Hand-over after the visit to the cabinet makers' group

They bore the seats for concealed door hinges one at a time and lose hours on it. They want a floor-standing double head hinge boring machine that makes both seats of a door in one stroke. We would build 300 a year.

**The work**
- Each seat is a 35 mm cup and two 8 mm dowel holes. The holes are 45 mm apart and 9.5 mm further from the door's edge than the cup's centre. Pattern true within 0.1 mm.
- They stock bits 77 mm long with a flatted 10 mm shank, in both hands of rotation.
- Doors up to 1,500 mm long, located from either end, and 16 to 45 mm thick. Cups are 13 mm deep; other holes go to 40 mm.
- Hinges 300 to 1,250 mm apart. Cup centre usually 20.5 to 23.5 mm from the edge, sometimes 80 mm.
- Some jobs need one seat only.

**Use**
- One operator with both hands on the door, 200 doors an hour.
- Boring must stop and the bits withdraw as soon as the operator lets go. Nothing may restart by itself after a loss of power or air.
- People lean on the table: allow 500 N anywhere on it.

**The shop**
- 110 V, 60 Hz, single phase, from a 50 A outlet. Compressed air at 6 to 8 bar, which varies through the day. Wood dust everywhere.
- Their benches are 820 mm high, and long doors run over onto them, so the table must match.
- The machine stands in a gap 2,000 mm wide.
- Several workshops are upstairs. The goods lift leaves 320 kg for the machine.

**Money**
Factory cost of no more than 5,000 euros at this volume.

The designer's answer:

I start with forces. Three bits in chipboard need about 450 N of thrust, an estimate I will have to test. The door must also be held, because the operator's hands only locate it. Each head therefore has to push down with roughly 700 N, at any hinge spacing, on air that wanders between 6 and 8 bar.

**One bridge or two columns**

Both heads could hang from one bridge that comes down on a central guide. With only one head boring at 1,250 mm spacing, that guide sees 450 N × 625 mm = 281 N m. If each head has its own column, with guide shafts 111 mm behind the cup's axis, the same thrust gives 50 N m. Two columns also give each head its own depth, and one can stay up for single seats. I choose columns that slide on rails behind the fence.

The closest spacing is set by the hold-down pads. They stand 115 mm either side of each cup and are 40 mm across. Rubber-faced horns on the saddles stop the heads 272 mm apart, which leaves 2 mm between neighbouring pads. The far limit is 715 mm each side of the middle, or 1,430 mm.

**Dowel bits 24.4 mm from the cup**

A dowel hole lies √(22.5² + 9.5²) = 24.4 mm from the cup. One motor per head drives the cup spindle, and module 1 gears with 24 teeth, slightly profile-shifted, run at that distance. The dowel spindles turn backwards, so they take left-hand bits. Bearings of 22 mm outside diameter fit side by side. The cup spindle needs a real thrust bearing, and a 30 mm one beside a 22 mm one would want 26 mm, so I put it higher up, in the collar that joins the gear case to the motor.

The outlet limits the motors. Two of 1,500 W draw about 42 A by my estimate; two of 2,200 W would draw over 60 A. At 3,400 rpm each gives 1,500 / 356 = 4.2 N m, and the cup's rim runs at 6.2 m/s. A jaw coupling with a 12.5 N m spider takes up small misalignment and covers twice the motor's rated torque.

**Keeping a head on its rails**

Air is already in the shop, so a 50 mm cylinder in each column feeds the head. A motor and ball screw would cost more and would not yield when a bit jams. At the full 8 bar the cylinder gives 1,410 N, plus 270 N of carriage weight. A preset 4.5 bar regulator on the down stroke holds it to 0.45 × 1,762 mm² = 793 N, or 1,060 N with the weight, whatever the supply does.

That stall force acts 170 mm in front of the front rail, and the rails are only 137 mm apart. Allowing for the head's own weight, it lifts each front block by about 0.85 kN. Supported 25 mm round rails suit the budget and forgive a welded beam, but their open blocks hold only about 0.78 kN in that direction. Profile rails would hold more, at a higher price and with flatter seats. A side clamp would grip without easing the lift.

So the traverse lock pulls down. A short cylinder in the foot of each column draws a hooked shoe up beneath a bar on the beam with 0.6 × 1,762 = 1,057 N at 6 bar. The front blocks' lift drops to just under 0.6 kN each, and the brake linings grip with 0.4 × 1,057 = 420 N. At 8 bar without the regulator the lift would be about 1.2 kN even when locked.

**Depth, fence and pads**

The cylinder's rod runs out through the column's cap and carries a threaded sleeve, whose disc lands on a steel block. One turn is 1.5 mm, over 51 mm of adjustment. At the lowest setting the cutting edges stop 2 mm over the table.

Two sprung pads per head lead the edges by 6 mm. Their springs rise from 40 to 108 N, so boring needs at most 450 + 2 × 108 = 666 N of the 1,060 N.

The fence is a 1,700 mm slotted aluminium extrusion with two flip stops. It slides in slotted end brackets, and a bridge in each slot stops its face 20 mm from the cup's centre, clear of the 17.5 mm cutter radius.

**Frame and processes**

Cast legs with 8 mm walls would add about 80 kg: 2.1 m² of wall weighs 120 kg in iron and 41 kg in 2.5 mm sheet. That breaks the lift's limit, and 300 sets a year would have to pay for patterns. I use laser-cut, folded and welded S235, which needs no tooling of its own.

The table frame is a separate weldment, bolted on, so that it can be relieved and its rail seats milled on a manageable piece. Under the boring line run folded channels, 160 × 40 × 2.5 mm. A full stall in mid-span gives 1,060 × 525 / 4 = 139 N m, or about 61 MPa, even if the beam behind them is ignored. The top is 10 mm phenolic laminate.

At 600 a year the gear cases are milled from 6061 block; a die would not pay. Spindles are turned from 42CrMo4, hardened and ground; gears are hobbed from 16MnCr5 and case-hardened. Motors, cylinders, rails, guide blocks, bearings, valves, switchgear and pedal are bought.

**Letting go**

A hooded pedal leaves both hands free. It feeds the valve, and nothing else can hold that on, so the spring-return valve lifts the head when the foot does. A timer ends each boring stroke after a dwell at full depth, and the next needs a new press. The emergency stop, the cabinet door's switch and an air pressure switch all drop motors and valves, and nothing starts until both selectors have been at off.

Motors left to coast would keep the bits turning after that, so each has a spring-applied 4 N m brake under its fan cowl, which makes it 40 mm longer and 1 kg heavier. The brake's coil shares the motor's terminals, so it bites when the contactor drops or the power fails. With a rotor of about 0.002 kg m² it needs 0.002 × 356 / 4 = 0.18 s once it bites; the whole stopping time is to be tested. A rod through the cowl releases it, so that the spindles can be turned for a change of bits.

**Assembly**

Cabinet and table frame are welded, coated and bolted together, then fitted with switchgear and valves. Rails and lock bar follow. The saddles slide on from the ends, because the shoes must hook under the bar. Each column is built on the bench, lowered onto two pins in its saddle and screwed down through its rear opening. End plates, fence, pipes and wires come last.

**Against the brief**

- Pattern within 0.1 mm: to be tested. Bearing seats are held to 0.03 mm, but bits add run-out.
- Stocked bits: met, with 10 mm chucks.
- Door length: met, 1,700 mm of fence with a stop for either end.
- Thickness and depth: met. The raised pads clear the table by 71 mm, and depth adjusts over 51 mm.
- Hinge spacing: met, 272 to 1,430 mm as drawn. The guards may take the lower end up to 300 mm, but no further.
- Setback: met, 20 to 95 mm.
- One seat only: met, by separate selectors.
- 200 doors an hour: to be tested. I expect about 3 s a stroke.
- Withdrawal on release, and no restart: to be tested on the finished circuit.
- 500 N on the table: met. A 100 mm strip of laminate over the widest gap, 290 mm, sees 22 MPa; compact laminate to EN 438 bears at least 80 MPa in bending.
- 50 A outlet: to be tested, about 42 A expected.
- 6 to 8 bar: met, by the 4.5 bar regulator.
- Wood dust: not shown. The switchgear leg is sealed and the guides have wipers, but the depth switches and motor brakes must still be specified as dust-tight.
- Table height: met, 820 mm.
- Gap: met, 1,734 mm with both stops at the fence's ends. The switchgear door swings out to 1,074 mm right of the middle, so the machine must stand left of centre in the gap for it to open fully.
- Mass: met. My first estimate was 240 kg; the modules add up to about 277 kg.
- Cost: not costed, so the 5,000 euros stay in doubt until parts and working hours are priced. Untooled sheet metal, one motor per head, round rails and air feed serve it.

Two needs are missed, and can't stay so. The bits have no guard and there is no dust port. Before release each head needs a guard that keeps hands from bits and pads, has an outlet for a dust extractor and still lets the heads close to 300 mm. That leaves 15 mm beyond each pad for a side wall and its clearance. Still to be worked out are a lower edge that suits doors from 16 to 45 mm thick, sides that pass the fence's stops at every setback, and a way for the hose past the moving motor. How well the outlet takes the chips needs a trial.

Some weak spots stay open. A stall with the traverse lock off overloads the front blocks, so the operator must lock before lowering. That can't rest on memory: each lock's clamping line needs a pressure switch that keeps the feed valve off until the lock grips, and it isn't in the model yet. At the deepest setting the gear case passes only 1.4 mm over a stop's knob; the tolerances between them must be added up, and the knob lowered if they can use that up. The trailing hoses need about half a metre behind the cabinet, and the cabinet makers have yet to be asked for that room.

design.py (build123d, millimetres) builds the pieces and their assembly, and ends with product, the parts list, where each made piece names the folder of its shop programs. Its other words: bodies: what moves as one, the first standing still; joins: how the copies of a body hold; joints: a tree, each at 0 in the pose drawn; stops: copies that meet at the end of a range; couples: gears, screws, belts and cables; followers: pushed along until they touch; springs: their two ends; cables: drawn only; order: each copy with the way it comes from, and how far; show: about six seconds of the product at work; carries: the load of its use; yearly: how many are made in a year; spec: the ratings, loads, sizes and flows of such a product; drives: what moves each axis; tools: tool points with their payload; tolerances: datums, sizes and fits that matter, by piece. Part 1 of 7:

FILE: design.py
"""Double head hinge boring machine: 45/9.5 pattern, 2 x 1.5 kW, air feed."""
from functools import cache, partial
from math import acos, atan2, copysign, cos, degrees, hypot, pi, radians, sin, tan

from build123d import *


# ---------------------------------------------------------------- sizes
# x = 0 is the middle of the table, y = 0 the front of its frame.

# Machined edges: a broken edge, and a lead-in
EDGE, LEAD = 0.5, 1
# Sheet: corner radii of labels, plates and covers; room in a hole for a thread that passes through
LABEL_R, PLATE_R, COVER_R, PASS_PLAY = 2, 5, 8, 0.5

# Cabinet
BASE_W, BASE_D, BASE_H = 1180, 680, 730
LEG_W, LEG_BOW = 170, 95
LEG_T, PANEL_T, COVER_T = 2.5, 2, 1.5  # sheet thicknesses
LEG_X = (BASE_W - LEG_W) / 2
LEG_IN = LEG_W - 2 * LEG_T
BAY_W = BASE_W - 2 * LEG_W
FOOT_L, FOOT_T, FOOT_R, ANCHOR_D, ANCHOR_Y = 120, 5, 20, 16, 43
REAR_FOOT_Y = BASE_D - 10
LEG_H = BASE_H - FOOT_T
BOW_R = LEG_H ** 2 / (8 * LEG_BOW) + LEG_BOW / 2
CONSOLE_Y, CONSOLE_Z = -65, 576
APRON_Y, APRON_TOP, APRON_Z, APRON_LIP = 12, 519, 98, 30
FLOOR_GAP, FLOOR_Z = 8, APRON_Z + PANEL_T + COVER_T  # floor of the air compartment
HATCH_W, HATCH_H, HATCH_R, HATCH_Z, HATCH_LAP = 560, 340, 20, 400, 20  # opening to the air valves
HATCH_SCREWS = [(i * (HATCH_W + HATCH_LAP) / 2, j * (HATCH_H + HATCH_LAP) / 2) for i in (-1, 0, 1) for j in (-1, 1)]
ACCESS_W, ACCESS_H, ACCESS_R, ACCESS_AT = 560, 500, 40, (350, 400)  # opening from the air compartment into the left leg
ENTRY_W, ENTRY_H, ENTRY_R, ENTRY_LAP, ENTRY_AT = 76, 100, 10, 18, (74, 460)  # gland plate for the console loom
ENTRY_SCREWS = [(i * (ENTRY_W + ENTRY_LAP) / 2, j * (ENTRY_H + ENTRY_LAP) / 2) for i in (-1, 1) for j in (-1, 1)]
LEGEND_W, LEGEND_H, LEGEND_T, LEGEND_RISE = 740, 118, 1, 4
CONTROL_DOWN, CONTROL_PITCH = 77, 120
CONTROL_X = [(k - 2.5) * CONTROL_PITCH for k in range(6)]
CONTROL_HOLES = [12.5, 12.5, 22.5, 22.5, 22.5, 22.5]  # two needle valves, four 22 mm devices to IEC 60947-5-1
NOTCH_W, NOTCH_ACROSS = 3.2, 24.1  # key notch to IEC 60947-5-1, which keeps a device from turning

# Door in the right leg
DOOR_Y, DOOR_W, DOOR_Z, DOOR_H = 90, 506, 82, 568
DOOR_GAP, DOOR_SWING = 2, 105
DOOR_T, DOOR_FOLD, DOOR_LAND, DOOR_RELIEF = 1.5, 22, 15, 0.4  # folded edges
STIFFENER_W, STIFFENER_L = 18, 460
PIVOT_IN, PIVOT_BACK, PIVOT_HOLE, PIVOT_SHOULDER = 10, 12, 8.3, 4  # concealed pivots
PIVOT_X, PIVOT_Y = BASE_W / 2 - PIVOT_IN, DOOR_Y + DOOR_W - PIVOT_BACK
LATCH_Y, LATCH_Z, LATCH_CUT_W, LATCH_CUT_H, LATCH_CUT_R, LATCH_AXIS = 145, 364, 24, 80, 2, 26
KEEPER_W, KEEPER_T, KEEPER_BACK, REBATE_W, REBATE_L = 40, 2.5, 4, 26, 428  # rebate behind three edges of the door
SEAL_W, SEAL_T, SEAL_GAP, SEAL_IN, PIVOT_SEAL_T = 10, 6, 4, 4.5, 3
HINGE_SEAL_W, HINGE_SEAL_H, HINGE_SQUEEZE = 20, 25, 5
LUG_W, LUG_T, THRUST_D = DOOR_FOLD + SEAL_GAP - LEG_T, 6, 15  # the hinge lugs close the rebates' ends; the lower has a thrust washer
LUG_REACH = PIVOT_Y - (DOOR_Y - KEEPER_BACK + KEEPER_W + REBATE_L)
INTERLOCK_Y, INTERLOCK_Z, INTERLOCK_THREAD, INTERLOCK_TRAVEL = 28, 250, 12, 4  # door switch, from the middle of the keeper's heel
LATCH_DEEP = DOOR_FOLD + SEAL_GAP + KEEPER_T
STAY_R, STAY_W, STAY_T, STAY_H, STAY_HOOK, STAY_FOOT = 100, 24, 4, 28, 26, (30, 230)  # door stay
DOOR_STUD = (530, 135)

# Table
TABLE_W, TABLE_D, FRAME_H = 1600, 700, 80
TUBE_W, TUBE_T, TUBE_R = 50, 2.5, 4
END_T, END_RELIEF = 8, 3
FRAME_IN = TABLE_W - 2 * END_T
BEAM_W, BEAM_H = 200, 75
BEAM_T, BEAM_FLANGE, BEAM_WEB = 7, 5, 6  # a flat bar, as milled, on two welded flanges and two webs
BEAM_Y, BEAM_TOP = TABLE_D - BEAM_W, BASE_H + BEAM_H
# Four M12 hoist rings bolt into the table ends, ahead of and behind the centre of mass and above it; the fence brackets cover the holes
SLING_THREAD, SLING_Y, SLING_Z = 12, (370, 450), 785
CLEAT_W, CLEAT_T, CLEAT_HOLE = 50, 5, 11  # cleats by which the table frame is bolted on the legs
CLEAT_X, CLEAT_Y = (BAY_W + CLEAT_W) / 2, (TUBE_W + CLEAT_W / 2, BEAM_Y - CLEAT_W / 2)
WEB_SNIPE, RIB_IN = 10, 15  # webs and ribs
RIB_X = [k * (BASE_W / 2 - RIB_IN) for k in (-1, 0, 1)]
BEARER_W, BEARER_H, BEARER_L = 160, 40, RIB_X[2] - TUBE_W  # channels under the boring line
TOP_D, TOP_T, TOP_OVER = 495, 10, 8
TABLE_Z = BASE_H + FRAME_H + TOP_T
TOP_SCREW_X, TOP_SCREW_Y = 765, 468
TOP_SCREWS = [(i * TOP_SCREW_X, TUBE_W / 2) for i in (-1, 0, 1)] + [(x, TOP_SCREW_Y) for x in RIB_X]

# Traverse: SBR25 supported round rails and SBR25UU open blocks
RAIL_Y = (535, 672)
RAIL_D, RAIL_H, RAIL_FOOT, RAIL_FOOT_T = 25, 33, 55, 6
RAIL_PITCH, RAIL_GAUGE, RAIL_PAIRS = 200, 35, 8
RAIL_HOLES = [(RAIL_PITCH * (k - (RAIL_PAIRS - 1) / 2), j * RAIL_GAUGE / 2) for k in range(RAIL_PAIRS) for j in (-1, 1)]
RAIL_Z = BEAM_TOP + RAIL_H
LAND_H, RAIL_FLOAT = 3, 1  # land that milling leaves between the rail seats, and the rear rail's room to align
LAND_FRONT, LAND_BACK = RAIL_Y[0] + RAIL_FOOT / 2 - BEAM_Y, RAIL_Y[1] - RAIL_FOOT / 2 - RAIL_FLOAT - BEAM_Y
RUNNER_L, RUNNER_W, RUNNER_UP, RUNNER_DOWN, RUNNER_X = 65, 60, 27, 18, 47.5
BLOCK_HOLES = [(i * 20, j * 20) for i in (-1, 1) for j in (-1, 1)]
RAIL_END_Y, RAIL_END_L, RAIL_END_Z, RAIL_END_H, RAIL_END_T, RAIL_END_R = 601, 192, 770, 82, 6, 3
RAIL_END_BOLTS, SIDE_BOLT_Z = 130, 794
BUFFER_L, BUFFER_H, BUFFER_T = 100, 16, 5  # rubber strip inside each end plate
WIPER_T, RAIL_WIPER_D, SHAFT_WIPER_D = 3, 40, 32

# Fence and stops
FENCE_L, FENCE_W, FENCE_Y = 1700, 40, 470
FENCE_TOP = TABLE_Z + FENCE_W
SLOT_MOUTH, SLOT_LIP, SLOT_FLOOR, SLOT_W, SLOT_SIDE = 8.2, 4.5, 12.25, 20, 2.5  # slot I8
FENCE_R, FENCE_CORE, FENCE_VOID, FENCE_VOID_R, FENCE_WALL = 1.5, 6.8, 5.5, 1, 2.5
RULE_H, RULE_T, RULE_RISE, RULE_PLAY = 12, 0.8, 12, 0.2
TICK_PITCH, TICK_W, TICK_DEPTH, TICK_MARGIN, TICK_INSET = 1, 0.25, 0.3, 5, 0.5
TICK_LENGTHS = {50: 8, 10: 6, 5: 4.5, 1: 3}
BRACKET_Y, BRACKET_L, BRACKET_H, BRACKET_W, BRACKET_T, BRACKET_R = 377, 250, 58, 40, 4, 8
BRACKET_BOLTS, BRACKET_ADJUST, BRACKET_SINK, BRACKET_SLOT, BRACKET_SLOT_X = 182, 26, 4, 206, 23
FENCE_NEAREST = 20  # from the cup's axis; there a bridge in each bracket's slot stops the fence short of the cutters
SCALE_W, SCALE_L, SCALE_T = 28, 234, 1
STOP_X = (-534, 717)
STOP_D, STOP_L, STOP_AXIS, STOP_TAP = 22, 36, 9, 12
STOP_TENON = SLOT_MOUTH - 0.3
STOP_SEAT, STOP_SEAT_W = 8, 20
KNOB_HUB, KNOB_H, KNOB_STUD = 10, 20, 30  # DIN 6336 32, a low knob, which the gear case clears at the end of the stroke
FINGER_T, FINGER_W, FINGER_DROP, FINGER_SLOPE, FINGER_BROW, FINGER_GAP = 6, 12, 47, 12, 2.5, 0.5
FINGER_BORE, FINGER_FIT, FINGER_PLAY, FINGER_BUSH_BORE = 10, 0.06, 0.2, 6.2  # pivot bush
FINGER_BUSH_L, FINGER_WASHER_D, FINGER_WASHER_T = FINGER_T + 2 * FINGER_PLAY, 17, 3  # washer DIN 7349

# Columns
HEAD_X = (-73, 199)
COLUMN_W, COLUMN_T, COLUMN_Y = 160, 3, 585
COLUMN_FRONT, COLUMN_BACK, COLUMN_IN = COLUMN_Y - COLUMN_W / 2, COLUMN_Y + COLUMN_W / 2, COLUMN_W - 2 * COLUMN_T
SADDLE_Z, SADDLE_T, SADDLE_L = RAIL_Z + RUNNER_UP, 10, 225
COLUMN_Z, COLUMN_TOP = SADDLE_Z + SADDLE_T, 1319
COLUMN_H = COLUMN_TOP - COLUMN_Z
CAP_T, FLANGE_T, FLANGE_OPENING, FLANGE_R = 6, 8, 134, 40
CAP_TOP = COLUMN_TOP + CAP_T
CAP_SCREWS = [(i * 66, j * 66) for i in (-1, 1) for j in (-1, 1)]
SOLE_BAR, SOLE_SPINE, SOLE_WINDOW = 81, 30, (84, 67, -8)  # cross in the foot of the column
SOLE_SCREWS = [(i * 62, y) for i in (-1, 1) for y in (-5, 41)] + [(0, -64)]  # reached through the column's rear opening
SOLE_PINS, SOLE_PIN_D, SOLE_SLOT = [(i * 62, 18) for i in (-1, 1)], 6, 9  # ISO 2338 pins in the saddle, for a hole and a slot in the foot
COLUMN_STUD = (625, 1130)
WINDOW_W, WINDOW_Z, WINDOW_H, WINDOW_R = 96, 1128, 230, 3
SERVICE_W, SERVICE_H, SERVICE_R, SERVICE_Z, SERVICE_LAP = 100, 270, 15, 1150, 18  # rear opening and its cover
SERVICE_SCREWS = [(i * (SERVICE_W + SERVICE_LAP) / 2, j * SERVICE_H / 2) for i in (-1, 1) for j in (-1, 1)]
SHELF_D, SHELF_T, SHELF_R, SHELF_Z = 43, 8, 15, (992, 1291)
SHAFT_D, SHAFT_X, SHAFT_Y, SHAFT_TAP = 20, 52, 476, 20  # bought ground to h6
SHAFT_BORE, SHAFT_SEAT, SPOT_D, SPOT_DEPTH = SHAFT_D + 0.02, 3, 25, 1  # seats and spot faces in the shelves
EYE_THREAD, EYE_Y = 8, 482  # for an eye bolt that lifts the head
SHAFT_Z = SHELF_Z[0] + SHELF_T - SHAFT_SEAT
SHAFT_L = SHELF_Z[1] + SHELF_T - SPOT_DEPTH - SHAFT_Z
CAP_GLAND_Y, GLAND_THREAD, GLAND_H, CONDUIT_D = 637, 20, 27, 18
SADDLE_GLAND_Y, LARGE_THREAD, TRAILING_D = 714, 25, 23  # conduit from the column to the cabinet
DUCT_W, DUCT_D, DUCT_T, DUCT_REACH, DUCT_LEAN = 30, 40, 2, 42, 30  # knee that leads the lines into the column
DUCT_RISE = DUCT_REACH / tan(radians(DUCT_LEAN))
LINER_D, LINER_T, LINER_L, LINER_FROM, DUCT_MOUTH_R = DUCT_W - 2 * DUCT_T, 1.5, 65, 55, 5
HORN_L, HORN_W = 51, 30  # horn on each saddle that keeps the two heads' hold-downs apart
LOCK_VALVE_Y, LOCK_VALVE_Z, LOCK_VALVE_PULL, LOCK_VALVE_THREAD, LOCK_KNOB_OUT = 583, 974, 5, 14, 20

# Traverse lock: a cylinder draws a hooked shoe up under a bar on the beam, and so pulls the open blocks down on their rails
LOCK_Y, LOCK_BORE, LOCK_ROD, LOCK_SQUARE, LOCK_BODY, LOCK_L = 603, 50, 16, 46.5, 64, 50  # ISO 21287 cylinder
LOCK_STROKE, LOCK_DROP = 5, 2  # what the shoe's drop leaves of the stroke follows the facings' wear
LOCK_ROD_L = 8 + LOCK_STROKE - LOCK_DROP
LOCK_BAR_W, LOCK_BAR_T, LOCK_BAR_L, LOCK_BAR_PITCH, LOCK_BAR_SCREWS = 35, 6, 1500, 105, 15  # bright flat bar
LOCK_BAR_X = [LOCK_BAR_PITCH * (k - (LOCK_BAR_SCREWS - 1) / 2) for k in range(LOCK_BAR_SCREWS)]
LOCK_SPACER_D, LOCK_SPACER_L = 12, 12  # the bar stands on spacers
LOCK_BAR_Z = BEAM_TOP + LAND_H + LOCK_SPACER_L
LOCK_GUIDE_D, LOCK_GUIDE_L, LOCK_GUIDE_T, LOCK_GUIDE_CORNERS = 41, 38, 12, 84  # flanged sleeve under the cylinder
LOCK_Z = COLUMN_Z + LOCK_GUIDE_T
SHOE_D, SHOE_FOOT, SHOE_LIP, SHOE_THROAT, SHOE_SLOT_W, SHOE_SLOT_H = 50, 22, 5, 20, 38, 13  # foot with a T-slot for the bar
SHOE_GUIDE, SHOE_PLAY, SHOE_FLOAT = 30, 0.02, 0.3  # the shoe's stem, and its end float on the rod
SHOE_KEY_W, SHOE_KEY_L, SHOE_KEY_SEAT, SHOE_KEY_HUB, SHOE_KEY_Z = 5, 16, 3, 2.3, 48  # DIN 6885 key that keeps the slot along the bar
SHOE_KEYWAY = SHOE_KEY_W + 0.1  # the key slides in the guide
HANGER_D, HANGER_L, HANGER_HEAD, HANGER_THREAD, HANGER_THREAD_L = 12, 30, 18, 10, 16  # ISO 7379 screw on which the shoe hangs
FACING_L, FACING_W, FACING_T = 32, 7, 2  # brake lining on both lips
SHOE_Z = LOCK_BAR_Z - FACING_T - SHOE_LIP
SHOE_H = LOCK_Z - LOCK_ROD_L - SHOE_FLOAT - SHOE_Z
SHOE_SEAT = SHOE_H + SHOE_FLOAT - HANGER_L

# Feed
# The down stroke runs on reduced pressure: a stall, with the carriage's weight, is 1.06 kN whatever the supply.
# That puts 0.82 kN on each SC20UU block (C0 1.37 kN) and lifts a locked head's front SBR25UU blocks by 0.59 kN each (C0 0.78 kN that way).
AIR_BAR, FEED_BAR = 6, 4.5  # the reduced pressure
FEED_UP, FEED_SPARE, DEPTH_RANGE = 70, 5, 51  # the depth is set over 2 inches
FEED_Y, FEED_BORE, FEED_ROD, FEED_SQUARE, FEED_BODY, FEED_L, FEED_THREAD_L = 562, 50, 16, 46.5, 65, 120, 22  # ISO 21287 cylinder
CARRIAGE_W, CARRIAGE_H, CARRIAGE_T, CARRIAGE_Y, CARRIAGE_Z = 160, 160, 10, 445, 1135
CHEEK_D, BUSH_Z, BUSH_L, BUSH_SCREW_SEAT = 55, 50, 50, 7
BUSH_FOOT = SHAFT_Y - CARRIAGE_Y - CARRIAGE_T
TONGUE_W, TONGUE_TOP, GUSSET_L, GUSSET_H, GUSSET_TOE = 36, 1121, 70, 42, 6
SPINE_W, SPINE_H = 48, 1  # what milling the block seats leaves in the middle of the plate, for the tongue and its welds
SPINE_Y = CARRIAGE_Y + CARRIAGE_T + SPINE_H
CHEEK_WELD = 5  # each cheek stands back by the leg of the outside weld that rounds the corner; the bead is left out
DEPTH_BLOCK_W, DEPTH_BLOCK_L, DEPTH_BLOCK_H, DEPTH_BLOCK_SCREWS = 30, 46, 48, 32
ROD_HOLE, DEPTH_BLOCK_TAP, SWITCH_TAP = FEED_ROD + 1, 12, 7
SLEEVE_Z = CAP_TOP + DEPTH_BLOCK_H
DISC_D, DISC_T, SLEEVE_D, SLEEVE_L, SLEEVE_AF, SLEEVE_HEX = 76, 7, 32, 53, 24, 18
SLEEVE_CORNERS = 27
DEPTH_THREAD, DEPTH_PITCH, ROD_TOP = 14, 1.5, 1476
SWITCH_Z, SWITCH_T, SWITCH_HOLES = 34, 10.3, [(11.1, 5.15), (-11.1, -5.15)]  # V3 size; it trips with its roller 20.7 over the lower hole
LEVER_PIVOT, LEVER_L, ROLLER_D, ROLLER_Z = (3, 10.5), 25, 4.8, 3.1
ROLLER_Y = LEVER_L - 1
ROLLER_PRESSED = DEPTH_BLOCK_H - SWITCH_Z - LEVER_PIVOT[1] - ROLLER_D / 2  # the disc holds the roller level with the depth block
LEVER_DIP = degrees(acos(ROLLER_PRESSED / hypot(ROLLER_Y, ROLLER_Z)) - atan2(ROLLER_Y, ROLLER_Z))
SWITCH_TABS, SPARE_TAB = [(4, -10.5), (14, -2.5)], (14, 2.5)  # common and make contact; break contact

# Motor: IEC 80, feet and B14 face
MOTOR_FRAME, MOTOR_FOOT_T, MOTOR_Z = 80, 10, 1036
SPINDLE_Y = CARRIAGE_Y - MOTOR_FRAME
MOTOR_FEET = [(i * 62.5, z) for i in (-1, 1) for z in (50, 150)]
MOTOR_PCD, MOTOR_SPIGOT, MOTOR_SHAFT, MOTOR_SHAFT_L = 100, 80, 19, 40
MOTOR_CORE, MOTOR_FINS = 130, 152
BRAKE_D, BRAKE_H = 88, 40  # spring-applied brake between the rear shield and the fan
COWL_D, COWL_Z, COWL_SHOULDER, COWL_H, COWL_TOP_D = 154, 163, 56 + BRAKE_H, 78 + BRAKE_H, 130
BOX_W, BOX_Z, BOX_FRONT, BOX_GLAND_Y = 74, 66, 116, 91
CAPACITOR_W, CAPACITOR_R, CAPACITOR_H, CAPACITOR_AT, CAPACITOR_TURN = 44, 12, 120, (77, -79, 132), 20
STRAP_H, STRAP_RISE = 34, 5

# Boring head, 45/9.5 pattern
DOWEL_PITCH, DOWEL_OFFSET = 45, 9.5
SPINDLES = [(0, 0), (-DOWEL_PITCH / 2, -DOWEL_OFFSET), (DOWEL_PITCH / 2, -DOWEL_OFFSET)]
NOSE_FLANGE_D, NOSE_FLANGE_T, NOSE_NECK_D, NOSE_NECK_L = 128, 8, 56, 7
NOSE_D, NOSE_L, NOSE_BORE, NOSE_RECESS, SPIGOT_PLAY = 46, 25, 36, 3.5, 0.01  # spigot inside the collar
CASE_W, CASE_D, CASE_H, CASE_Z = 88, 74, 56, 905
CASE_TAP, CASE_ROOF, CASE_NECK = 11, 7.5, 19
NIPPLE_Z, NIPPLE_WELL_D, NIPPLE_WELL, NIPPLE_TAP = 41, 16, 11, 9  # the well takes a grease gun's coupler
RELIEF_Z = 20  # valve in the back that lets surplus grease out before it lifts a bearing's seal
COLLAR_Z = CASE_Z + CASE_H
COLLAR_H = MOTOR_Z - NOSE_FLANGE_T - NOSE_NECK_L - COLLAR_Z
COLLAR_SQUARE, COLLAR_CORNERS, COLLAR_FLANGE_T, COLLAR_NECK_D, COLLAR_RING_D, COLLAR_RING_H = 70, 90, 11, 58, 70, 26
COLLAR_SCREWS = [(i * 28, j * 28) for i in (-1, 1) for j in (-1, 1)]
PINCH_X, PINCH_Z, PINCH_SEAT = 28, COLLAR_H - COLLAR_RING_H / 2, 12
SLIT_W, SLIT_SAW, SLIT_X, SLIT_Z = 2, 60, 43, 41  # the slit runs down the neck, and ends in the arc of a saw about this centre
PILOT_D, PILOT_H, PILOT_RECESS, COLLAR_FLOOR = 38, 4, 4.3, 15
LID_W, LID_D, LID_T, LID_R, LID_Y, LID_GAP = 80, 56, 12, 8, -4, 0.2  # bearing cover let into the underside
LID_SCREWS, LID_SCREW_SEAT = [(-30, 15), (30, 15), (0, -25)], 5.5
LID_PINS, PIN_D, PIN_L, PIN_FIT = [(-18, 17), (12, -27)], 4, 16, 0.02  # ISO 2338 pins, tight in the case and free in the cover
PIN_SLOT, PIN_SLOT_W, PIN_DEPTH = 6, PIN_D + 0.03, PIN_L / 2 + LEAD  # the cover takes the first pin in a slot that points at the second
PIN_LINE = (Vector(LID_PINS[1]) - Vector(LID_PINS[0])).normalized()
JOURNAL_D, BEARING_D, BEARING_W, BEARING_Z, BEARING_SHOULDER = 10, 22, 6, (6, 38), 18.5  # 6900 2RS bearings, whose seals shut the case
# The cup spindle's upper bearing is a double row angular contact 3200, C0 4.3 kN: a stalled feed puts 1.06 kN on it
MAIN_D, MAIN_W, MAIN_Z, MAIN_SHOULDER = 30, 14, CASE_H - PILOT_H, 25
BEARING_PRESS, WAVE_GAP = 0.01, 1
CIRCLIP_D, CIRCLIP_W = 9.6, 1.1  # groove for DIN 471 10
CUP_CLIP_Z, DOWEL_CLIP_Z = MAIN_Z + MAIN_W, BEARING_Z[1] + BEARING_W
GEAR_M, GEAR_TEETH, GEAR_SHIFT, GEAR_BACKLASH, GEAR_W, GEAR_ROOM = 1, 24, 0.2, 0.02, 12, 29
GEAR_D, GEAR_BORE = GEAR_M * (GEAR_TEETH + 2 + 2 * GEAR_SHIFT), JOURNAL_D + 0.03
SPACER_D, SPACER_BORE, SPACER_L = 13, JOURNAL_D + 0.1, (BEARING_Z[1] - BEARING_Z[0] - BEARING_W - GEAR_W) / 2
GEAR_Z = BEARING_Z[0] + BEARING_W + SPACER_L
LONG_SPACER_L = MAIN_Z - GEAR_Z - GEAR_W
KEY_W, KEY_L, KEY_SEAT, KEY_HUB, KEY_Z = 3, 10, 1.8, 1.4, GEAR_Z + GEAR_W / 2  # DIN 6885
MOTOR_KEY_W, MOTOR_KEY_L, MOTOR_KEY_SEAT, MOTOR_KEY_HUB = 6, 32, 3.5, 2.8  # DIN 6885, on the IEC 80 shaft end
# Jaw coupling, size 14: its spider carries 12.5 N m, and takes up 0.15 of offset between motor and cup spindle
SPIDER_D, SPIDER_W, SPIDER_TOOTH, CLAW_L, HUB_GAP = 30, 10, 6, 11.5, 13
COUPLING_D, COUPLING_L, COUPLING_SCREWS, COUPLING_SCREW_L = 32, 36, (10, 26), 6
COUPLING_Z = MOTOR_Z - MOTOR_SHAFT_L
HUB_L, HUB_FLOOR, HUB_BOSS_D, HUB_BOSS_L = 10, 8, 20, 4.5
HUB_Z = COUPLING_Z - HUB_GAP - HUB_L
TAIL_D, TAIL_TAP, HUB_WASHER_T = JOURNAL_D - 0.1, 8, 1
SQUARE_AF, SQUARE_L, SQUARE_PLAY = 8, 7.5, 0.03  # square on the cup spindle's tail
CUP_SPINDLE_TOP, DOWEL_SPINDLE_TOP = HUB_Z + SQUARE_L - CASE_Z, DOWEL_CLIP_Z + 3.5
CHUCK_D, CHUCK_OUT, CHUCK_IN, CHUCK_SCREWS = 16, 27, 4.5, (7, 17)
CHUCK_HOLE = CHUCK_D + 1
SHANK_D, SHANK_L, SHANK_FLAT, BIT_L, CUP_D, DOWEL_D = 10, 25, 4, 77, 35, 8  # boring bits with a flatted 10 mm shank
# The bits cut 51 deep. The motor is set in its foot holes so that their points end the stroke 1 over the worktop: a 13 cup in a 15 door.
BIT_POINT = 1
BIT_EDGE = SHANK_L - BIT_L + BIT_POINT
CHUCK_DEPTH = SHANK_L + 2.75  # the head of the length screw rests on the bottom of the chuck

# Hold-downs
HOLD_X, HOLD_Y, HOLD_TRAVEL = 115, 338, DEPTH_RANGE + 7.5  # the pads lead the cutting edges by 6
ARM_Y, ARM_L, ARM_Z, ARM_H, ARM_W, ARM_T, ARM_R, ARM_HEEL = 311, 189, 1069, 58, 44, 4, 12, 32
ARM_BOLT_Y, ARM_BOLT_Z = (462, 488), 1102
ARM_X = CARRIAGE_W / 2 + CARRIAGE_T
BARREL_D, BARREL_L, BARREL_BORE, BARREL_END, BARREL_TAP = 36, 129, 28.5, 15, 15
GUIDE_THREAD, GUIDE_PITCH, GUIDE_L, GUIDE_RIM = 30, 1.5, 12, 4
GUIDE_RELIEF, STUD_RELIEF = (27.7, 3), (6, 2.5)  # diameter and width of the thread reliefs
SPANNER_HOLES, SPANNER_PIN = [(-10.5, 0), (10.5, 0)], 3  # for a pin spanner
PAD_D, PAD_H, PAD_R, PAD_TAP, PAD_Z = 40, 32, 2, 22, TABLE_Z + 1
PLUNGER_D, PLUNGER_HEAD, PLUNGER_STUD, PLUNGER_STEM, PLUNGER_PLAY = 14, 6, 19, 18, 0.1
PLUNGER_COLLAR = BARREL_BORE - 2 * PLUNGER_PLAY
PLUNGER_L = ARM_Z - BARREL_L + GUIDE_L - PAD_Z - PAD_H
SPRING_D, SPRING_WIRE, SPRING_COILS, SPRING_FREE = 27, 2.1, 11, 130
SPRING_L = BARREL_L - BARREL_END - GUIDE_L - PLUNGER_HEAD
SPRING_Z = ARM_Z - BARREL_END - SPRING_L
PLUNGER_TOP = PLUNGER_L + PLUNGER_HEAD + SPRING_L - HOLD_TRAVEL

# Switchgear and air parts inside the cabinet
PLATE_W, PLATE_H, PLATE_T, PLATE_Y, PLATE_Z, STANDOFF_D, STANDOFF_L = 430, 500, 2, 343, 372, 16, 18
PLATE_SCREWS, PLATE_HOLE = [(i * 203, j * 238) for i in (-1, 1) for j in (-1, 1)], 8
DIN_L, DIN_ROWS, TRUNK_ROWS, ROW_SCREWS = 380, (105, -105), (210, 0, -210), (-180, 180)
DIN_T, TRUNK_W, TRUNK_H, TRUNK_T, TRUNK_PITCH = 1, 40, 60, 1.5, 20
GROMMET_D, STUD_FLANGE = 32, 1
CABLE_D, CORD_D, MAINS_THREAD = 11, 21, 32  # sheathed cables in M20 glands; the mains cord H07RN-F 3G10 and its gland
REAR_PASSES, PEDAL_PASS = [(625, z) for z in (255, 295, 215)], (150, 45)  # left motor, right motor, control cable
LOOM_CLIPS, LOOM_OUT = (0, 120, 240, 325), 9
FLOOR_CLIPS = [(140, 560), (140, 605), (30, 605)]  # one for the control cable, two for the left motor's
REAR_GLANDS = [(-150, 165), (150, 165)]
ISOLATOR_Z, MAINS_Z, EARTH_AT, BOND_AT = 640, 160, (590, 95), (590, 350)
ISOLATOR_W, ISOLATOR_PLATE_T, ISOLATOR_SQUARE, ISOLATOR_TAP = 64, 4, 48, 12  # four-hole mounting of a cam switch with a 64 plate
AIR_UNIT_Z, AIR_UNIT_SCREWS, AIR_OUTLET_X, AIR_BRACKET_T = 560, [(-15, 45), (15, 45)], 62, 2
MANIFOLD_Y, MANIFOLD_SCREWS, MANIFOLD_FOOT = 480, (-38, 38), 4

# Pedal
PEDAL_AT, PEDAL_TURN, TREADLE_PIVOT, TREADLE_SWING = (249, -383, 0), 2, (-88, 19), 8
HOOD_Z, HOOD_RIM, HOOD_SCREW_L = 48, 8, 16
HOOD_SCREWS = [(x, j * 32) for x in (-16, -92) for j in (-1, 1)]

# Fasteners: pitch, clearance hole, counterbore; head diameter or width, head height, key
PITCH = {3: 0.5, 4: 0.7, 5: 0.8, 6: 1, 8: 1.25, 10: 1.5}
CLEAR = {3: 3.4, 4: 4.5, 5: 5.5, 6: 6.6, 8: 9, 12: 13}
COUNTERBORE = {5: 10, 6: 11, 12: 19}
HEADS = {
    "ISO4762": {4: (7, 4, 3), 5: (8.5, 5, 4), 6: (10, 6, 5), 8: (13, 8, 6)},
    "ISO7380": {4: (7.6, 2.2, 2.5), 5: (9.5, 2.75, 3), 6: (10.5, 3.3, 4)},
    "ISO10642": {5: (11.2, 3.1, 3), 6: (13.44, 3.72, 4)},
    "ISO7045": {3: (5.6, 2.4, 3), 4: (8, 3.1, 4.4)},
    "ISO4017": {8: (13, 5.3, 0)},
}
WASHER_T, TOOTHED_T, RING_T = 1.6, 0.7, 1
WIDE_WASHER_D, WIDE_WASHER_T = 24, 2  # ISO 7093 8
SPRING_WASHER_D, SPRING_WASHER_T = {6: 9.9, 8: 12.7}, {6: 1.6, 8: 2}  # DIN 7980
CLINCH_HOLE = 6.4  # for self-clinching nuts M5
RIVET_NUT_D, RIVET_NUT_HEAD, RIVET_NUT_L, RIVET_NUT_THREAD = 9, 11, 13, 7  # countersunk rivet nuts M6, as set
PORT_D, PORT_PITCH, PORT_L = 9.73, 0.907, 7  # G1/8

X, Y, Z = Vector(1, 0, 0), Vector(0, 1, 0), Vector(0, 0, 1)
CUT = Mode.SUBTRACT
STANDING = (Align.CENTER, Align.CENTER, Align.MIN)
SIDES = (-1, 1)


# ---------------------------------------------------------------- features
def at(point, way=Z):
    """A place whose z axis points along way."""
    return Plane(origin=point, x_dir=Y if abs(Vector(way).X) > 0.9 else X, z_dir=way).location


def square(side):
    return [(i * side / 2, j * side / 2) for i in SIDES for j in SIDES]


def block(x0, x1, y0, y1, z0, z1, mode=Mode.ADD):
    with Locations(((x0 + x1) / 2, (y0 + y1) / 2, (z0 + z1) / 2)):
        Box(abs(x1 - x0), abs(y1 - y0), abs(z1 - z0), mode=mode)


def boss(d, points, way, length, mode=Mode.ADD):
    with Locations(*[at(p, way) for p in points]):
        Cylinder(d / 2, length, align=STANDING, mode=mode)


def drill(d, points, way, depth):
    boss(d, points, way, depth, CUT)


def tap(d, points, way, depth):
    """Blind tapped holes; the core hole runs three pitches deeper."""
    drill(d, points, way, depth)
    drill(round(d - PITCH[d], 1), points, way, depth + 3 * PITCH[d])


def tap_through(d, points, way, depth):
    """Tapped holes through a wall, at the thread's major diameter."""
    drill(d, points, way, depth)


def countersink(d, points, way, depth):
    """Clearance holes for ISO 10642 screws."""
    head, high, _ = HEADS["ISO10642"][d]
    drill(CLEAR[d], points, way, depth)
    with Locations(*[at(p, way) for p in points]):
        Cone(head / 2, d / 2, high, align=STANDING, mode=CUT)


def rivet_nut_seats(points):
    """Countersunk holes down through a tube's wall."""
    drill(RIVET_NUT_D, points, -Z, TUBE_T)
    with Locations(*[at(p, -Z) for p in points]):
        Cone(RIVET_NUT_HEAD / 2, RIVET_NUT_D / 2, (RIVET_NUT_HEAD - RIVET_NUT_D) / 2, align=STANDING, mode=CUT)


def turn(profile, place=Location(), mode=Mode.ADD):
    """Revolves (radius, z) points about the z axis of place."""
    with BuildSketch(Plane.XZ) as half:
        Polygon(*profile, align=None)
    revolve(place * half.sketch, Axis.Z.located(place), mode=mode)


def rims(part, d, *levels):
    """The circular edges of one diameter at the given heights."""
    return [e for e in part.edges().filter_by(GeomType.CIRCLE)
            if abs(2 * e.radius - d) < 0.001 and any(abs(e.arc_center.Z - z) < 0.001 for z in levels)]


def stepped(start, *steps):
    """Revolves (diameter, up to z) steps that follow each other from z = start."""
    starts = [start] + [z for _, z in steps]
    turn([(0, start), *[(d / 2, z) for (d, end), begin in zip(steps, starts) for z in (begin, end)], (0, starts[-1])])


def prism(outline, plane, length, mode=Mode.ADD):
    with BuildSketch(plane) as face:
        Polygon(*outline, align=None)
    extrude(face.sketch, length, mode=mode)


def pad(w, h, r, centre, plane, length, mode=Mode.ADD):
    """A rounded rectangle, raised or sunk."""
    with BuildSketch(plane) as face, Locations(centre):
        RectangleRounded(w, h, r)
    extrude(face.sketch, length, mode=mode)


def hexagon(af, z, length, mode=Mode.ADD):
    with BuildSketch(Plane.XY.offset(z)) as face:
        RegularPolygon(af / 2, 6, major_radius=False)
    extrude(face.sketch, length, mode=mode)


def fold(line, t, plane, length, mode=Mode.ADD):
    """Bent sheet: line runs along one face, the metal lies on its left, and the inside radius is t."""
    near = [Vector(p) for p in line]
    ways = [(b - a).normalized() for a, b in zip(near, near[1:])]
    pairs = list(zip(ways[:1] + ways, ways + ways[-1:]))
    far = [p + Z.cross(a + b) * (t / (1 + a.dot(b))) for p, (a, b) in zip(near, pairs)]
    with BuildSketch(plane) as section:
        Polygon(*[(p.X, p.Y) for p in near + far[::-1]], align=None)
        for p, q, (a, b) in list(zip(near, far, pairs))[1:-1]:
            outside, inside = (p, q) if a.cross(b).Z > 0 else (q, p)
            for corner, radius in ((inside, t), (outside, 2 * t)):
                fillet(section.vertices().sort_by_distance(corner)[0], radius)
    extrude(section.sketch, length, mode=mode)


def box_tube(w, h, t, r, centre, plane, length):
    pad(w, h, r, centre, plane, length)
    pad(w - 2 * t, h - 2 * t, r - t, centre, plane, length, CUT)


def ticks(length, edge, way):
    """Both ends of each tick along x; they start at y = edge, and are longer at each 5, 10 and 50."""
    last = int(length / 2 / TICK_MARGIN - 1) * TICK_MARGIN
    return [((x, edge), (x, edge + way * max(long for each, long in TICK_LENGTHS.items() if x % each == 0)))
            for x in range(-last, last + 1, TICK_PITCH)]


def engrave(lines, top):
    add([Solid.make_box(TICK_W, abs(y1 - y0), TICK_DEPTH, Plane((x - TICK_W / 2, min(y0, y1), top - TICK_DEPTH))) for (x, y0), (_, y1) in lines],
        mode=CUT)


RULE_TICKS, SCALE_TICKS = ticks(FENCE_L, TICK_INSET - RULE_H / 2, 1), ticks(SCALE_L, SCALE_W / 2 - TICK_INSET, -1)


# ---------------------------------------------------------------- cabinet
def make_foot_plate():
    with BuildPart() as p:
        Box(LEG_W, FOOT_L, FOOT_T, align=STANDING)
        fillet(p.edges().filter_by(Axis.Z).group_by(Axis.Y)[0], FOOT_R)
        drill(ANCHOR_D, [(0, -ANCHOR_Y, 0)], Z, FOOT_T)
    return p.part


def leg_side():
    """The bowed outline of all four side plates."""
    with BuildSketch(Plane.YZ) as side:
        with BuildLine():
            Polyline((0, FOOT_T), (BASE_D, FOOT_T), (BASE_D, BASE_H), (0, BASE_H))
            ThreePointArc((0, BASE_H), (-LEG_BOW, (BASE_H + FOOT_T) / 2), (0, FOOT_T))
        make_face()
    return side.sketch


def make_left_side_plate():
    with BuildPart() as p:
        extrude(leg_side(), LEG_T)
    return p.part


def make_right_side_plate():
    with BuildPart() as p:
        extrude(leg_side(), LEG_T)
        pad(DOOR_W + 2 * DOOR_GAP, DOOR_H + 2 * DOOR_GAP, DOOR_GAP, (DOOR_Y + DOOR_W / 2, DOOR_Z + DOOR_H / 2), Plane.YZ, LEG_T, CUT)
    return p.part


def make_left_inner_plate():
    with BuildPart() as p:
        extrude(leg_side(), LEG_T)
        pad(ACCESS_W, ACCESS_H, ACCESS_R, ACCESS_AT, Plane.YZ, LEG_T, CUT)
    return p.part


def make_right_inner_plate():
    with BuildPart() as p:
        extrude(leg_side(), LEG_T)
        pad(ENTRY_W, ENTRY_H, ENTRY_R, ENTRY_AT, Plane.YZ, LEG_T, CUT)
        drill(CLINCH_HOLE, [(0, ENTRY_AT[0] + y, ENTRY_AT[1] + z) for y, z in ENTRY_SCREWS], X, LEG_T)
        drill(GLAND_THREAD + PASS_PLAY, [(0, y, z) for y, z in (*REAR_PASSES, PEDAL_PASS)], X, LEG_T)
    return p.part


def make_gland_plate():
    with BuildPart() as p:
        pad(ENTRY_W + 2 * ENTRY_LAP, ENTRY_H + 2 * ENTRY_LAP, PLATE_R, (0, 0), Plane.YZ, LEG_T)
        drill(CLEAR[5], [(0, y, z) for y, z in ENTRY_SCREWS], X, LEG_T)
        drill(GLAND_THREAD + PASS_PLAY, [(0, 0, 0)], X, LEG_T)
    return p.part


def make_leg_front():
    centre = BOW_R - LEG_BOW
    with BuildPart() as p:
        with BuildSketch(Plane.YZ), Locations((centre, 0)):
            Circle(BOW_R)
            Circle(BOW_R - LEG_T, mode=CUT)
            Polygon((0, 0), (-2 * centre, LEG_H), (-2 * centre, -LEG_H), align=None, mode=Mode.INTERSECT)
        extrude(amount=LEG_IN / 2, both=True)
    return p.part


def make_left_leg_back():
    with BuildPart() as p:
        block(-LEG_IN / 2, LEG_IN / 2, -LEG_T, 0, FOOT_T, BASE_H)
        drill(CLINCH_HOLE, [(x, 0, AIR_UNIT_Z + z) for x, z in AIR_UNIT_SCREWS], -Y, LEG_T)
        drill(GROMMET_D, [(AIR_OUTLET_X, 0, AIR_UNIT_Z)], -Y, LEG_T)
    return p.part


def make_right_leg_back():
    with BuildPart() as p:
        block(-LEG_IN / 2, LEG_IN / 2, -LEG_T, 0, FOOT_T, BASE_H)
        drill(CONTROL_HOLES[-1], [(0, 0, ISOLATOR_Z)], -Y, LEG_T)
        drill(CLEAR[4], [(x, 0, ISOLATOR_Z + z) for x, z in square(ISOLATOR_SQUARE)], -Y, LEG_T)
        drill(MAINS_THREAD + PASS_PLAY, [(0, 0, MAINS_Z)], -Y, LEG_T)
    return p.part


def make_leg_floor():
    with BuildPart() as p:
        Box(LEG_IN, BASE_D - 2 * LEG_T, COVER_T, align=STANDING)
    return p.part


def make_leg_roof():
    """Shuts the leg, and has two weld nuts under it for the table frame"""
    with BuildPart() as p:
        Box(LEG_IN, BASE_D - 2 * LEG_T, PANEL_T)
        drill(CLEAR[8], [(CLEAT_X - LEG_X, y - BASE_D / 2, -PANEL_T / 2) for y in CLEAT_Y], Z, PANEL_T)
    return p.part


def console(x=0, out=0):
    """A place on the row of controls, with z out of the sloping face."""
    down = Vector(0, CONSOLE_Y, CONSOLE_Z - BASE_H).normalized()
    return at(Vector(x, 0, BASE_H) + down * CONTROL_DOWN, down.cross(X)) * Pos(0, 0, out)


def control_holes(plane, depth):
    """The row of holes; those of the 22 mm devices have their key notch."""
    with BuildSketch(plane) as row:
        for x, d in zip(CONTROL_X, CONTROL_HOLES):
            with Locations((x, 0)):
                Circle(d / 2)
                if d == CONTROL_HOLES[-1]:
                    Rectangle(NOTCH_W, NOTCH_ACROSS - d / 2, align=(Align.CENTER, Align.MIN))
    extrude(row.sketch, depth, mode=CUT)


def make_front_panel():
    """Console, its undercut and the apron, folded from one sheet."""
    line = [(0, BASE_H), (CONSOLE_Y, CONSOLE_Z), (APRON_Y, APRON_TOP), (APRON_Y, APRON_Z), (APRON_Y + APRON_LIP, APRON_Z)]
    with BuildPart() as p:
        fold(line, PANEL_T, Plane.YZ.offset(-BAY_W / 2), BAY_W)
        control_holes(Plane(console(out=PANEL_T)), -3 * PANEL_T)
    return p.part


def make_legend_plate():
    with BuildPart() as p:
        pad(LEGEND_W, LEGEND_H, LABEL_R, (0, LEGEND_RISE), Plane.XY, LEGEND_T)
        control_holes(Plane.XY, LEGEND_T)
    return p.part


def make_cabinet_floor():
    with BuildPart() as p:
        block(-BAY_W / 2, BAY_W / 2, APRON_Y + FLOOR_GAP, BASE_D - FLOOR_GAP, -COVER_T, 0)
        drill(CLINCH_HOLE, [(x, MANIFOLD_Y, 0) for x in MANIFOLD_SCREWS], -Z, COVER_T)
    return p.part


def make_rear_panel():
    """Folded in at top and bottom; the floor lies on its lower lip and on the apron's"""
    line = [(-APRON_LIP, APRON_Z), (0, APRON_Z), (0, BASE_H), (-APRON_LIP, BASE_H)]
    with BuildPart() as p:
        fold(line, PANEL_T, Plane.YZ.offset(-BAY_W / 2), BAY_W)
        pad(HATCH_W, HATCH_H, HATCH_R, (0, HATCH_Z), Plane.XZ, PANEL_T, CUT)
        drill(CLINCH_HOLE, [(x, 0, HATCH_Z + z) for x, z in HATCH_SCREWS], -Y, PANEL_T)
        drill(LARGE_THREAD + PASS_PLAY, [(x, 0, z) for x, z in REAR_GLANDS], -Y, PANEL_T)
    return p.part


def make_rear_cover():
    with BuildPart() as p:
        pad(HATCH_W + 2 * HATCH_LAP, HATCH_H + 2 * HATCH_LAP, COVER_R, (0, 0), Plane.XZ, -COVER_T)
        drill(CLEAR[5], [(x, 0, z) for x, z in HATCH_SCREWS], Y, COVER_T)
    return p.part


def make_door():
    """A tray with welded corners, whose upright edges are folded twice into lands for the seal; the origin is the middle of its outer face."""
    w, h, corner = DOOR_W / 2, DOOR_H / 2, 2 * DOOR_T + DOOR_RELIEF
    across, upright = [[(-DOOR_FOLD, -r), (0, -r), (0, r), (-DOOR_FOLD, r)] for r in (w, h)]
    with BuildPart() as p:
        fold([(-DOOR_FOLD, DOOR_LAND - w), *across, (-DOOR_FOLD, w - DOOR_LAND)], DOOR_T, Plane.XY.offset(corner - h), DOOR_H - 2 * corner)
        fold(upright, DOOR_T, Plane.XZ.offset(corner - w), DOOR_W - 2 * corner)
        drill(PIVOT_HOLE, [(-PIVOT_IN, w - PIVOT_BACK, -h)], Z, DOOR_H)
        pad(LATCH_CUT_W, LATCH_CUT_H, LATCH_CUT_R, (LATCH_Y - DOOR_Y - w, LATCH_Z - DOOR_Z - h), Plane.YZ, -DOOR_T, CUT)
    return p.part


def make_door_stiffener():
    """An angle, welded inside the top and the bottom of the door, that carries the land round"""
    with BuildPart() as p:
        fold([(0, DOOR_LAND - DOOR_T), (0, 0), (STIFFENER_W, 0)], DOOR_T, Plane.XZ.offset(-STIFFENER_L / 2), STIFFENER_L)
    return p.part

def make_door_stay():
    """A quadrant about the door's pivot, on an angle that is welded into the door; its hook meets the sill before the door's edge levers."""
    (near, far), skin, sill = STAY_FOOT, PIVOT_IN - DOOR_T, PIVOT_IN - LATCH_DEEP - STAY_T
    hook = Plane(Rot(0, 0, -DOOR_SWING) * Plane.XZ.offset(STAY_R - STAY_W / 2).location)
    with BuildPart() as p:
        with BuildSketch(Plane.YZ), Locations((-STAY_R, -STAY_T / 2)):
            Rectangle(STAY_W, STAY_T)
        revolve(axis=-Axis.Z, revolution_arc=DOOR_SWING)
        fold([(skin, -STAY_H), (skin, 0), (skin - STAY_H, 0)], STAY_T, Plane.XZ.offset(near), far - near)
        fold([(0, 0), (sill, 0), (sill, -STAY_HOOK)], STAY_T, hook, STAY_W)
    return p.part


def lug_outline(thickness):
    block(PIVOT_IN - LEG_T - LUG_W, PIVOT_IN - LEG_T, -LUG_REACH, PIVOT_BACK, 0, thickness)


def make_hinge_lug():
    with BuildPart() as p:
        lug_outline(LUG_T)
        tap_through(6, [(0, 0, 0)], Z, LUG_T)
    return p.part


def rebate(width, length):
    """The angle that carries the door's seal."""
    deep = DOOR_FOLD + SEAL_GAP - LEG_T
    fold([(0, 0), (-deep, 0), (-deep, width)], KEEPER_T, Plane.XY.offset(-length / 2), length)


def make_door_keeper():
    """The upright of the rebate; the latch cam turns in behind it, and it carries the door switch."""
    with BuildPart() as p:
        rebate(KEEPER_W, DOOR_H + 2 * (KEEPER_BACK + KEEPER_T))
        drill(INTERLOCK_THREAD + PASS_PLAY, [(0, INTERLOCK_Y, INTERLOCK_Z)], -X, LATCH_DEEP)
    return p.part


def make_door_rebate():
    with BuildPart() as p:
        rebate(REBATE_W, REBATE_L)
    return p.part


def make_plate_standoff():
    with BuildPart() as p:
        Cylinder(STANDOFF_D / 2, STANDOFF_L, align=STANDING)
        tap_through(6, [(0, 0, 0)], Z, STANDOFF_L)
    return p.part


def make_mounting_plate():
    with BuildPart() as p:
        pad(PLATE_W, PLATE_H, PLATE_R, (0, 0), Plane.XY, -PLATE_T)
        drill(PLATE_HOLE, [(x, y, 0) for x, y in PLATE_SCREWS], -Z, PLATE_T)
        drill(CLINCH_HOLE, [(x, y, 0) for x in ROW_SCREWS for y in DIN_ROWS + TRUNK_ROWS], -Z, PLATE_T)
    return p.part


# ---------------------------------------------------------------- table
def make_front_tube():
    with BuildPart() as p:
        box_tube(TUBE_W, FRAME_H, TUBE_T, TUBE_R, (0, 0), Plane.YZ.offset(-FRAME_IN / 2), FRAME_IN)
        rivet_nut_seats([(x, 0, FRAME_H / 2) for x, _ in TOP_SCREWS[:3]])
    return p.part


def make_table_rib():
    with BuildPart() as p:
        box_tube(TUBE_W, FRAME_H, TUBE_T, TUBE_R, (0, 0), Plane.XZ, TUBE_W - BEAM_Y)
        rivet_nut_seats([(0, TOP_SCREW_Y - TUBE_W, FRAME_H / 2)])
    return p.part


def make_rail_beam():
    """Flat bar with two milled rail seats; the land between them locates the front rail and carries the lock bar."""
    with BuildPart() as p:
        block(-FRAME_IN / 2, FRAME_IN / 2, 0, BEAM_W, -BEAM_T, 0)
        block(-FRAME_IN / 2, FRAME_IN / 2, LAND_FRONT, LAND_BACK, 0, LAND_H)
        tap_through(6, [(x, rail + y - BEAM_Y, 0) for rail in RAIL_Y for x, y in RAIL_HOLES], -Z, BEAM_T)
        tap_through(6, [(x, LOCK_Y - BEAM_Y, LAND_H) for x in LOCK_BAR_X], -Z, LAND_H + BEAM_T)
    return p.part


def make_lock_bar():
    """Runs between the rails; both lock shoes hook under it."""
    with BuildPart() as p:
        Box(LOCK_BAR_L, LOCK_BAR_W, LOCK_BAR_T, align=STANDING)
        countersink(6, [(x, 0, LOCK_BAR_T) for x in LOCK_BAR_X], -Z, LOCK_BAR_T)
    return p.part


def make_beam_flange():
    """Stitch welded under each edge of the rail beam, between the rail screws"""
    with BuildPart() as p:
        Box(FRAME_IN, BEAM_FLANGE, BEAM_H - BEAM_T, align=STANDING)
    return p.part


def make_beam_web():
    """Stands between the flanges over each leg"""
    with BuildPart() as p:
        Box(BEAM_WEB, BEAM_W - 2 * BEAM_FLANGE, BEAM_H - BEAM_T, align=STANDING)
        chamfer(p.edges().filter_by(Axis.X).group_by(Axis.Z)[-1], WEB_SNIPE)
    return p.part


def make_frame_cleat():
    """Its wide hole takes up what the welding of frame and cabinet leaves"""
    with BuildPart() as p:
        Box(CLEAT_W, CLEAT_W, CLEAT_T, align=STANDING)
        drill(CLEAT_HOLE, [(0, 0, 0)], Z, CLEAT_T)
    return p.part


def make_worktop_bearer():
    with BuildPart() as p:
        fold([(0, -BEARER_H), (0, 0), (-BEARER_W, 0), (-BEARER_W, -BEARER_H)], LEG_T, Plane.YZ.offset(-BEARER_L / 2), BEARER_L)
    return p.part


def make_table_end():
    outline = [(0, 0), (TUBE_W, 0), (TUBE_W, END_RELIEF), (BEAM_Y, END_RELIEF), (BEAM_Y, 0), (TABLE_D, 0),
               (TABLE_D, BEAM_H), (BEAM_Y, BEAM_H), (BEAM_Y, FRAME_H), (0, FRAME_H)]
    with BuildPart() as p:
        prism(outline, Plane.YZ.offset(-END_T / 2), END_T)
        tap_through(6, [(-END_T / 2, BRACKET_Y + s * BRACKET_BOLTS / 2, SIDE_BOLT_Z - BASE_H) for s in SIDES], X, END_T)
        tap_through(8, [(-END_T / 2, RAIL_END_Y + s * RAIL_END_BOLTS / 2, SIDE_BOLT_Z - BASE_H) for s in SIDES], X, END_T)
        drill(CLEAR[SLING_THREAD], [(-END_T / 2, y, SLING_Z - BASE_H) for y in SLING_Y], X, END_T)
    return p.part


def make_worktop():
    with BuildPart() as p:
        block(-TABLE_W / 2, TABLE_W / 2, -TOP_OVER, TOP_D - TOP_OVER, -TOP_T, 0)
        chamfer(p.edges().group_by(Axis.Z)[-1], LEAD)
        countersink(6, [(x, y, 0) for x, y in TOP_SCREWS], -Z, TOP_T)
    return p.part


def make_rail_end_plate():
    with BuildPart() as p:
        pad(RAIL_END_L, RAIL_END_H, RAIL_END_R, (0, RAIL_END_H / 2), Plane.YZ, RAIL_END_T)
        drill(CLEAR[8], [(0, s * RAIL_END_BOLTS / 2, SIDE_BOLT_Z - RAIL_END_Z) for s in SIDES], X, RAIL_END_T)
    return p.part


# ---------------------------------------------------------------- fence
FENCE_SLOT = (SPINDLE_Y + FENCE_NEAREST + FENCE_W / 2 - BRACKET_Y, BRACKET_SLOT / 2)


def make_fence_bracket():
    bolt, (near, far) = SIDE_BOLT_Z - TABLE_Z + SCALE_T, FENCE_SLOT
    with BuildPart() as p:
        fold([(BRACKET_W, 0), (0, 0), (0, -BRACKET_H)], BRACKET_T, Plane.XZ.offset(-BRACKET_L / 2), BRACKET_L)
        fillet(p.edges().filter_by(Axis.X).group_by(Axis.Z)[0] + p.edges().filter_by(Axis.Z).group_by(Axis.X)[-1], BRACKET_R)
        with BuildSketch(Plane.YZ), Locations(*[(s * BRACKET_BOLTS / 2, bolt + BRACKET_SINK - BRACKET_ADJUST / 2) for s in SIDES]):
            SlotCenterToCenter(BRACKET_ADJUST, CLEAR[6], rotation=90)
        extrude(amount=BRACKET_T, mode=CUT)
        with BuildSketch(), Locations(*[(BRACKET_SLOT_X, s * (near + far) / 2) for s in SIDES]):
            SlotCenterToCenter(far - near, CLEAR[6], rotation=90)
        extrude(amount=-BRACKET_T, mode=CUT)
    return p.part


def make_setback_scale():
    """The fence slides on it, and is read against its ticks."""
    with BuildPart() as p:
        with BuildSketch():
            RectangleRounded(SCALE_L, SCALE_W, LABEL_R)
            SlotCenterToCenter(BRACKET_SLOT, CLEAR[6] + 2 * PASS_PLAY, mode=CUT)
        extrude(amount=SCALE_T)
        engrave(SCALE_TICKS, SCALE_T)
    return p.part


def make_fence():
    face = FENCE_W / 2
    lip, floor = face - SLOT_LIP, face - SLOT_FLOOR
    half = [(SLOT_MOUTH / 2, face), (SLOT_MOUTH / 2, lip), (SLOT_W / 2, lip), (SLOT_W / 2, lip - SLOT_SIDE),
            (SLOT_W / 2 - (lip - SLOT_SIDE - floor), floor)]
    with BuildPart() as p:
        with BuildSketch(Plane.YZ):
            RectangleRounded(FENCE_W, FENCE_W, FENCE_R)
            with PolarLocations(0, 4):
                Polygon(*half[::-1], *[(-u, v) for u, v in half], align=None, mode=CUT)
            with Locations(*square(FENCE_W - 2 * FENCE_WALL - FENCE_VOID)):
                RectangleRounded(FENCE_VOID, FENCE_VOID, FENCE_VOID_R, mode=CUT)
            Circle(FENCE_CORE / 2, mode=CUT)
            with Locations((-face, RULE_RISE)):
                Rectangle(2 * RULE_T, RULE_H + 2 * RULE_PLAY, mode=CUT)
        extrude(amount=FENCE_L / 2, both=True)
    return p.part


def make_fence_rule():
    with BuildPart() as p:
        Box(FENCE_L, RULE_H, RULE_T, align=STANDING)
        engrave(RULE_TICKS, RULE_T)
    return p.part
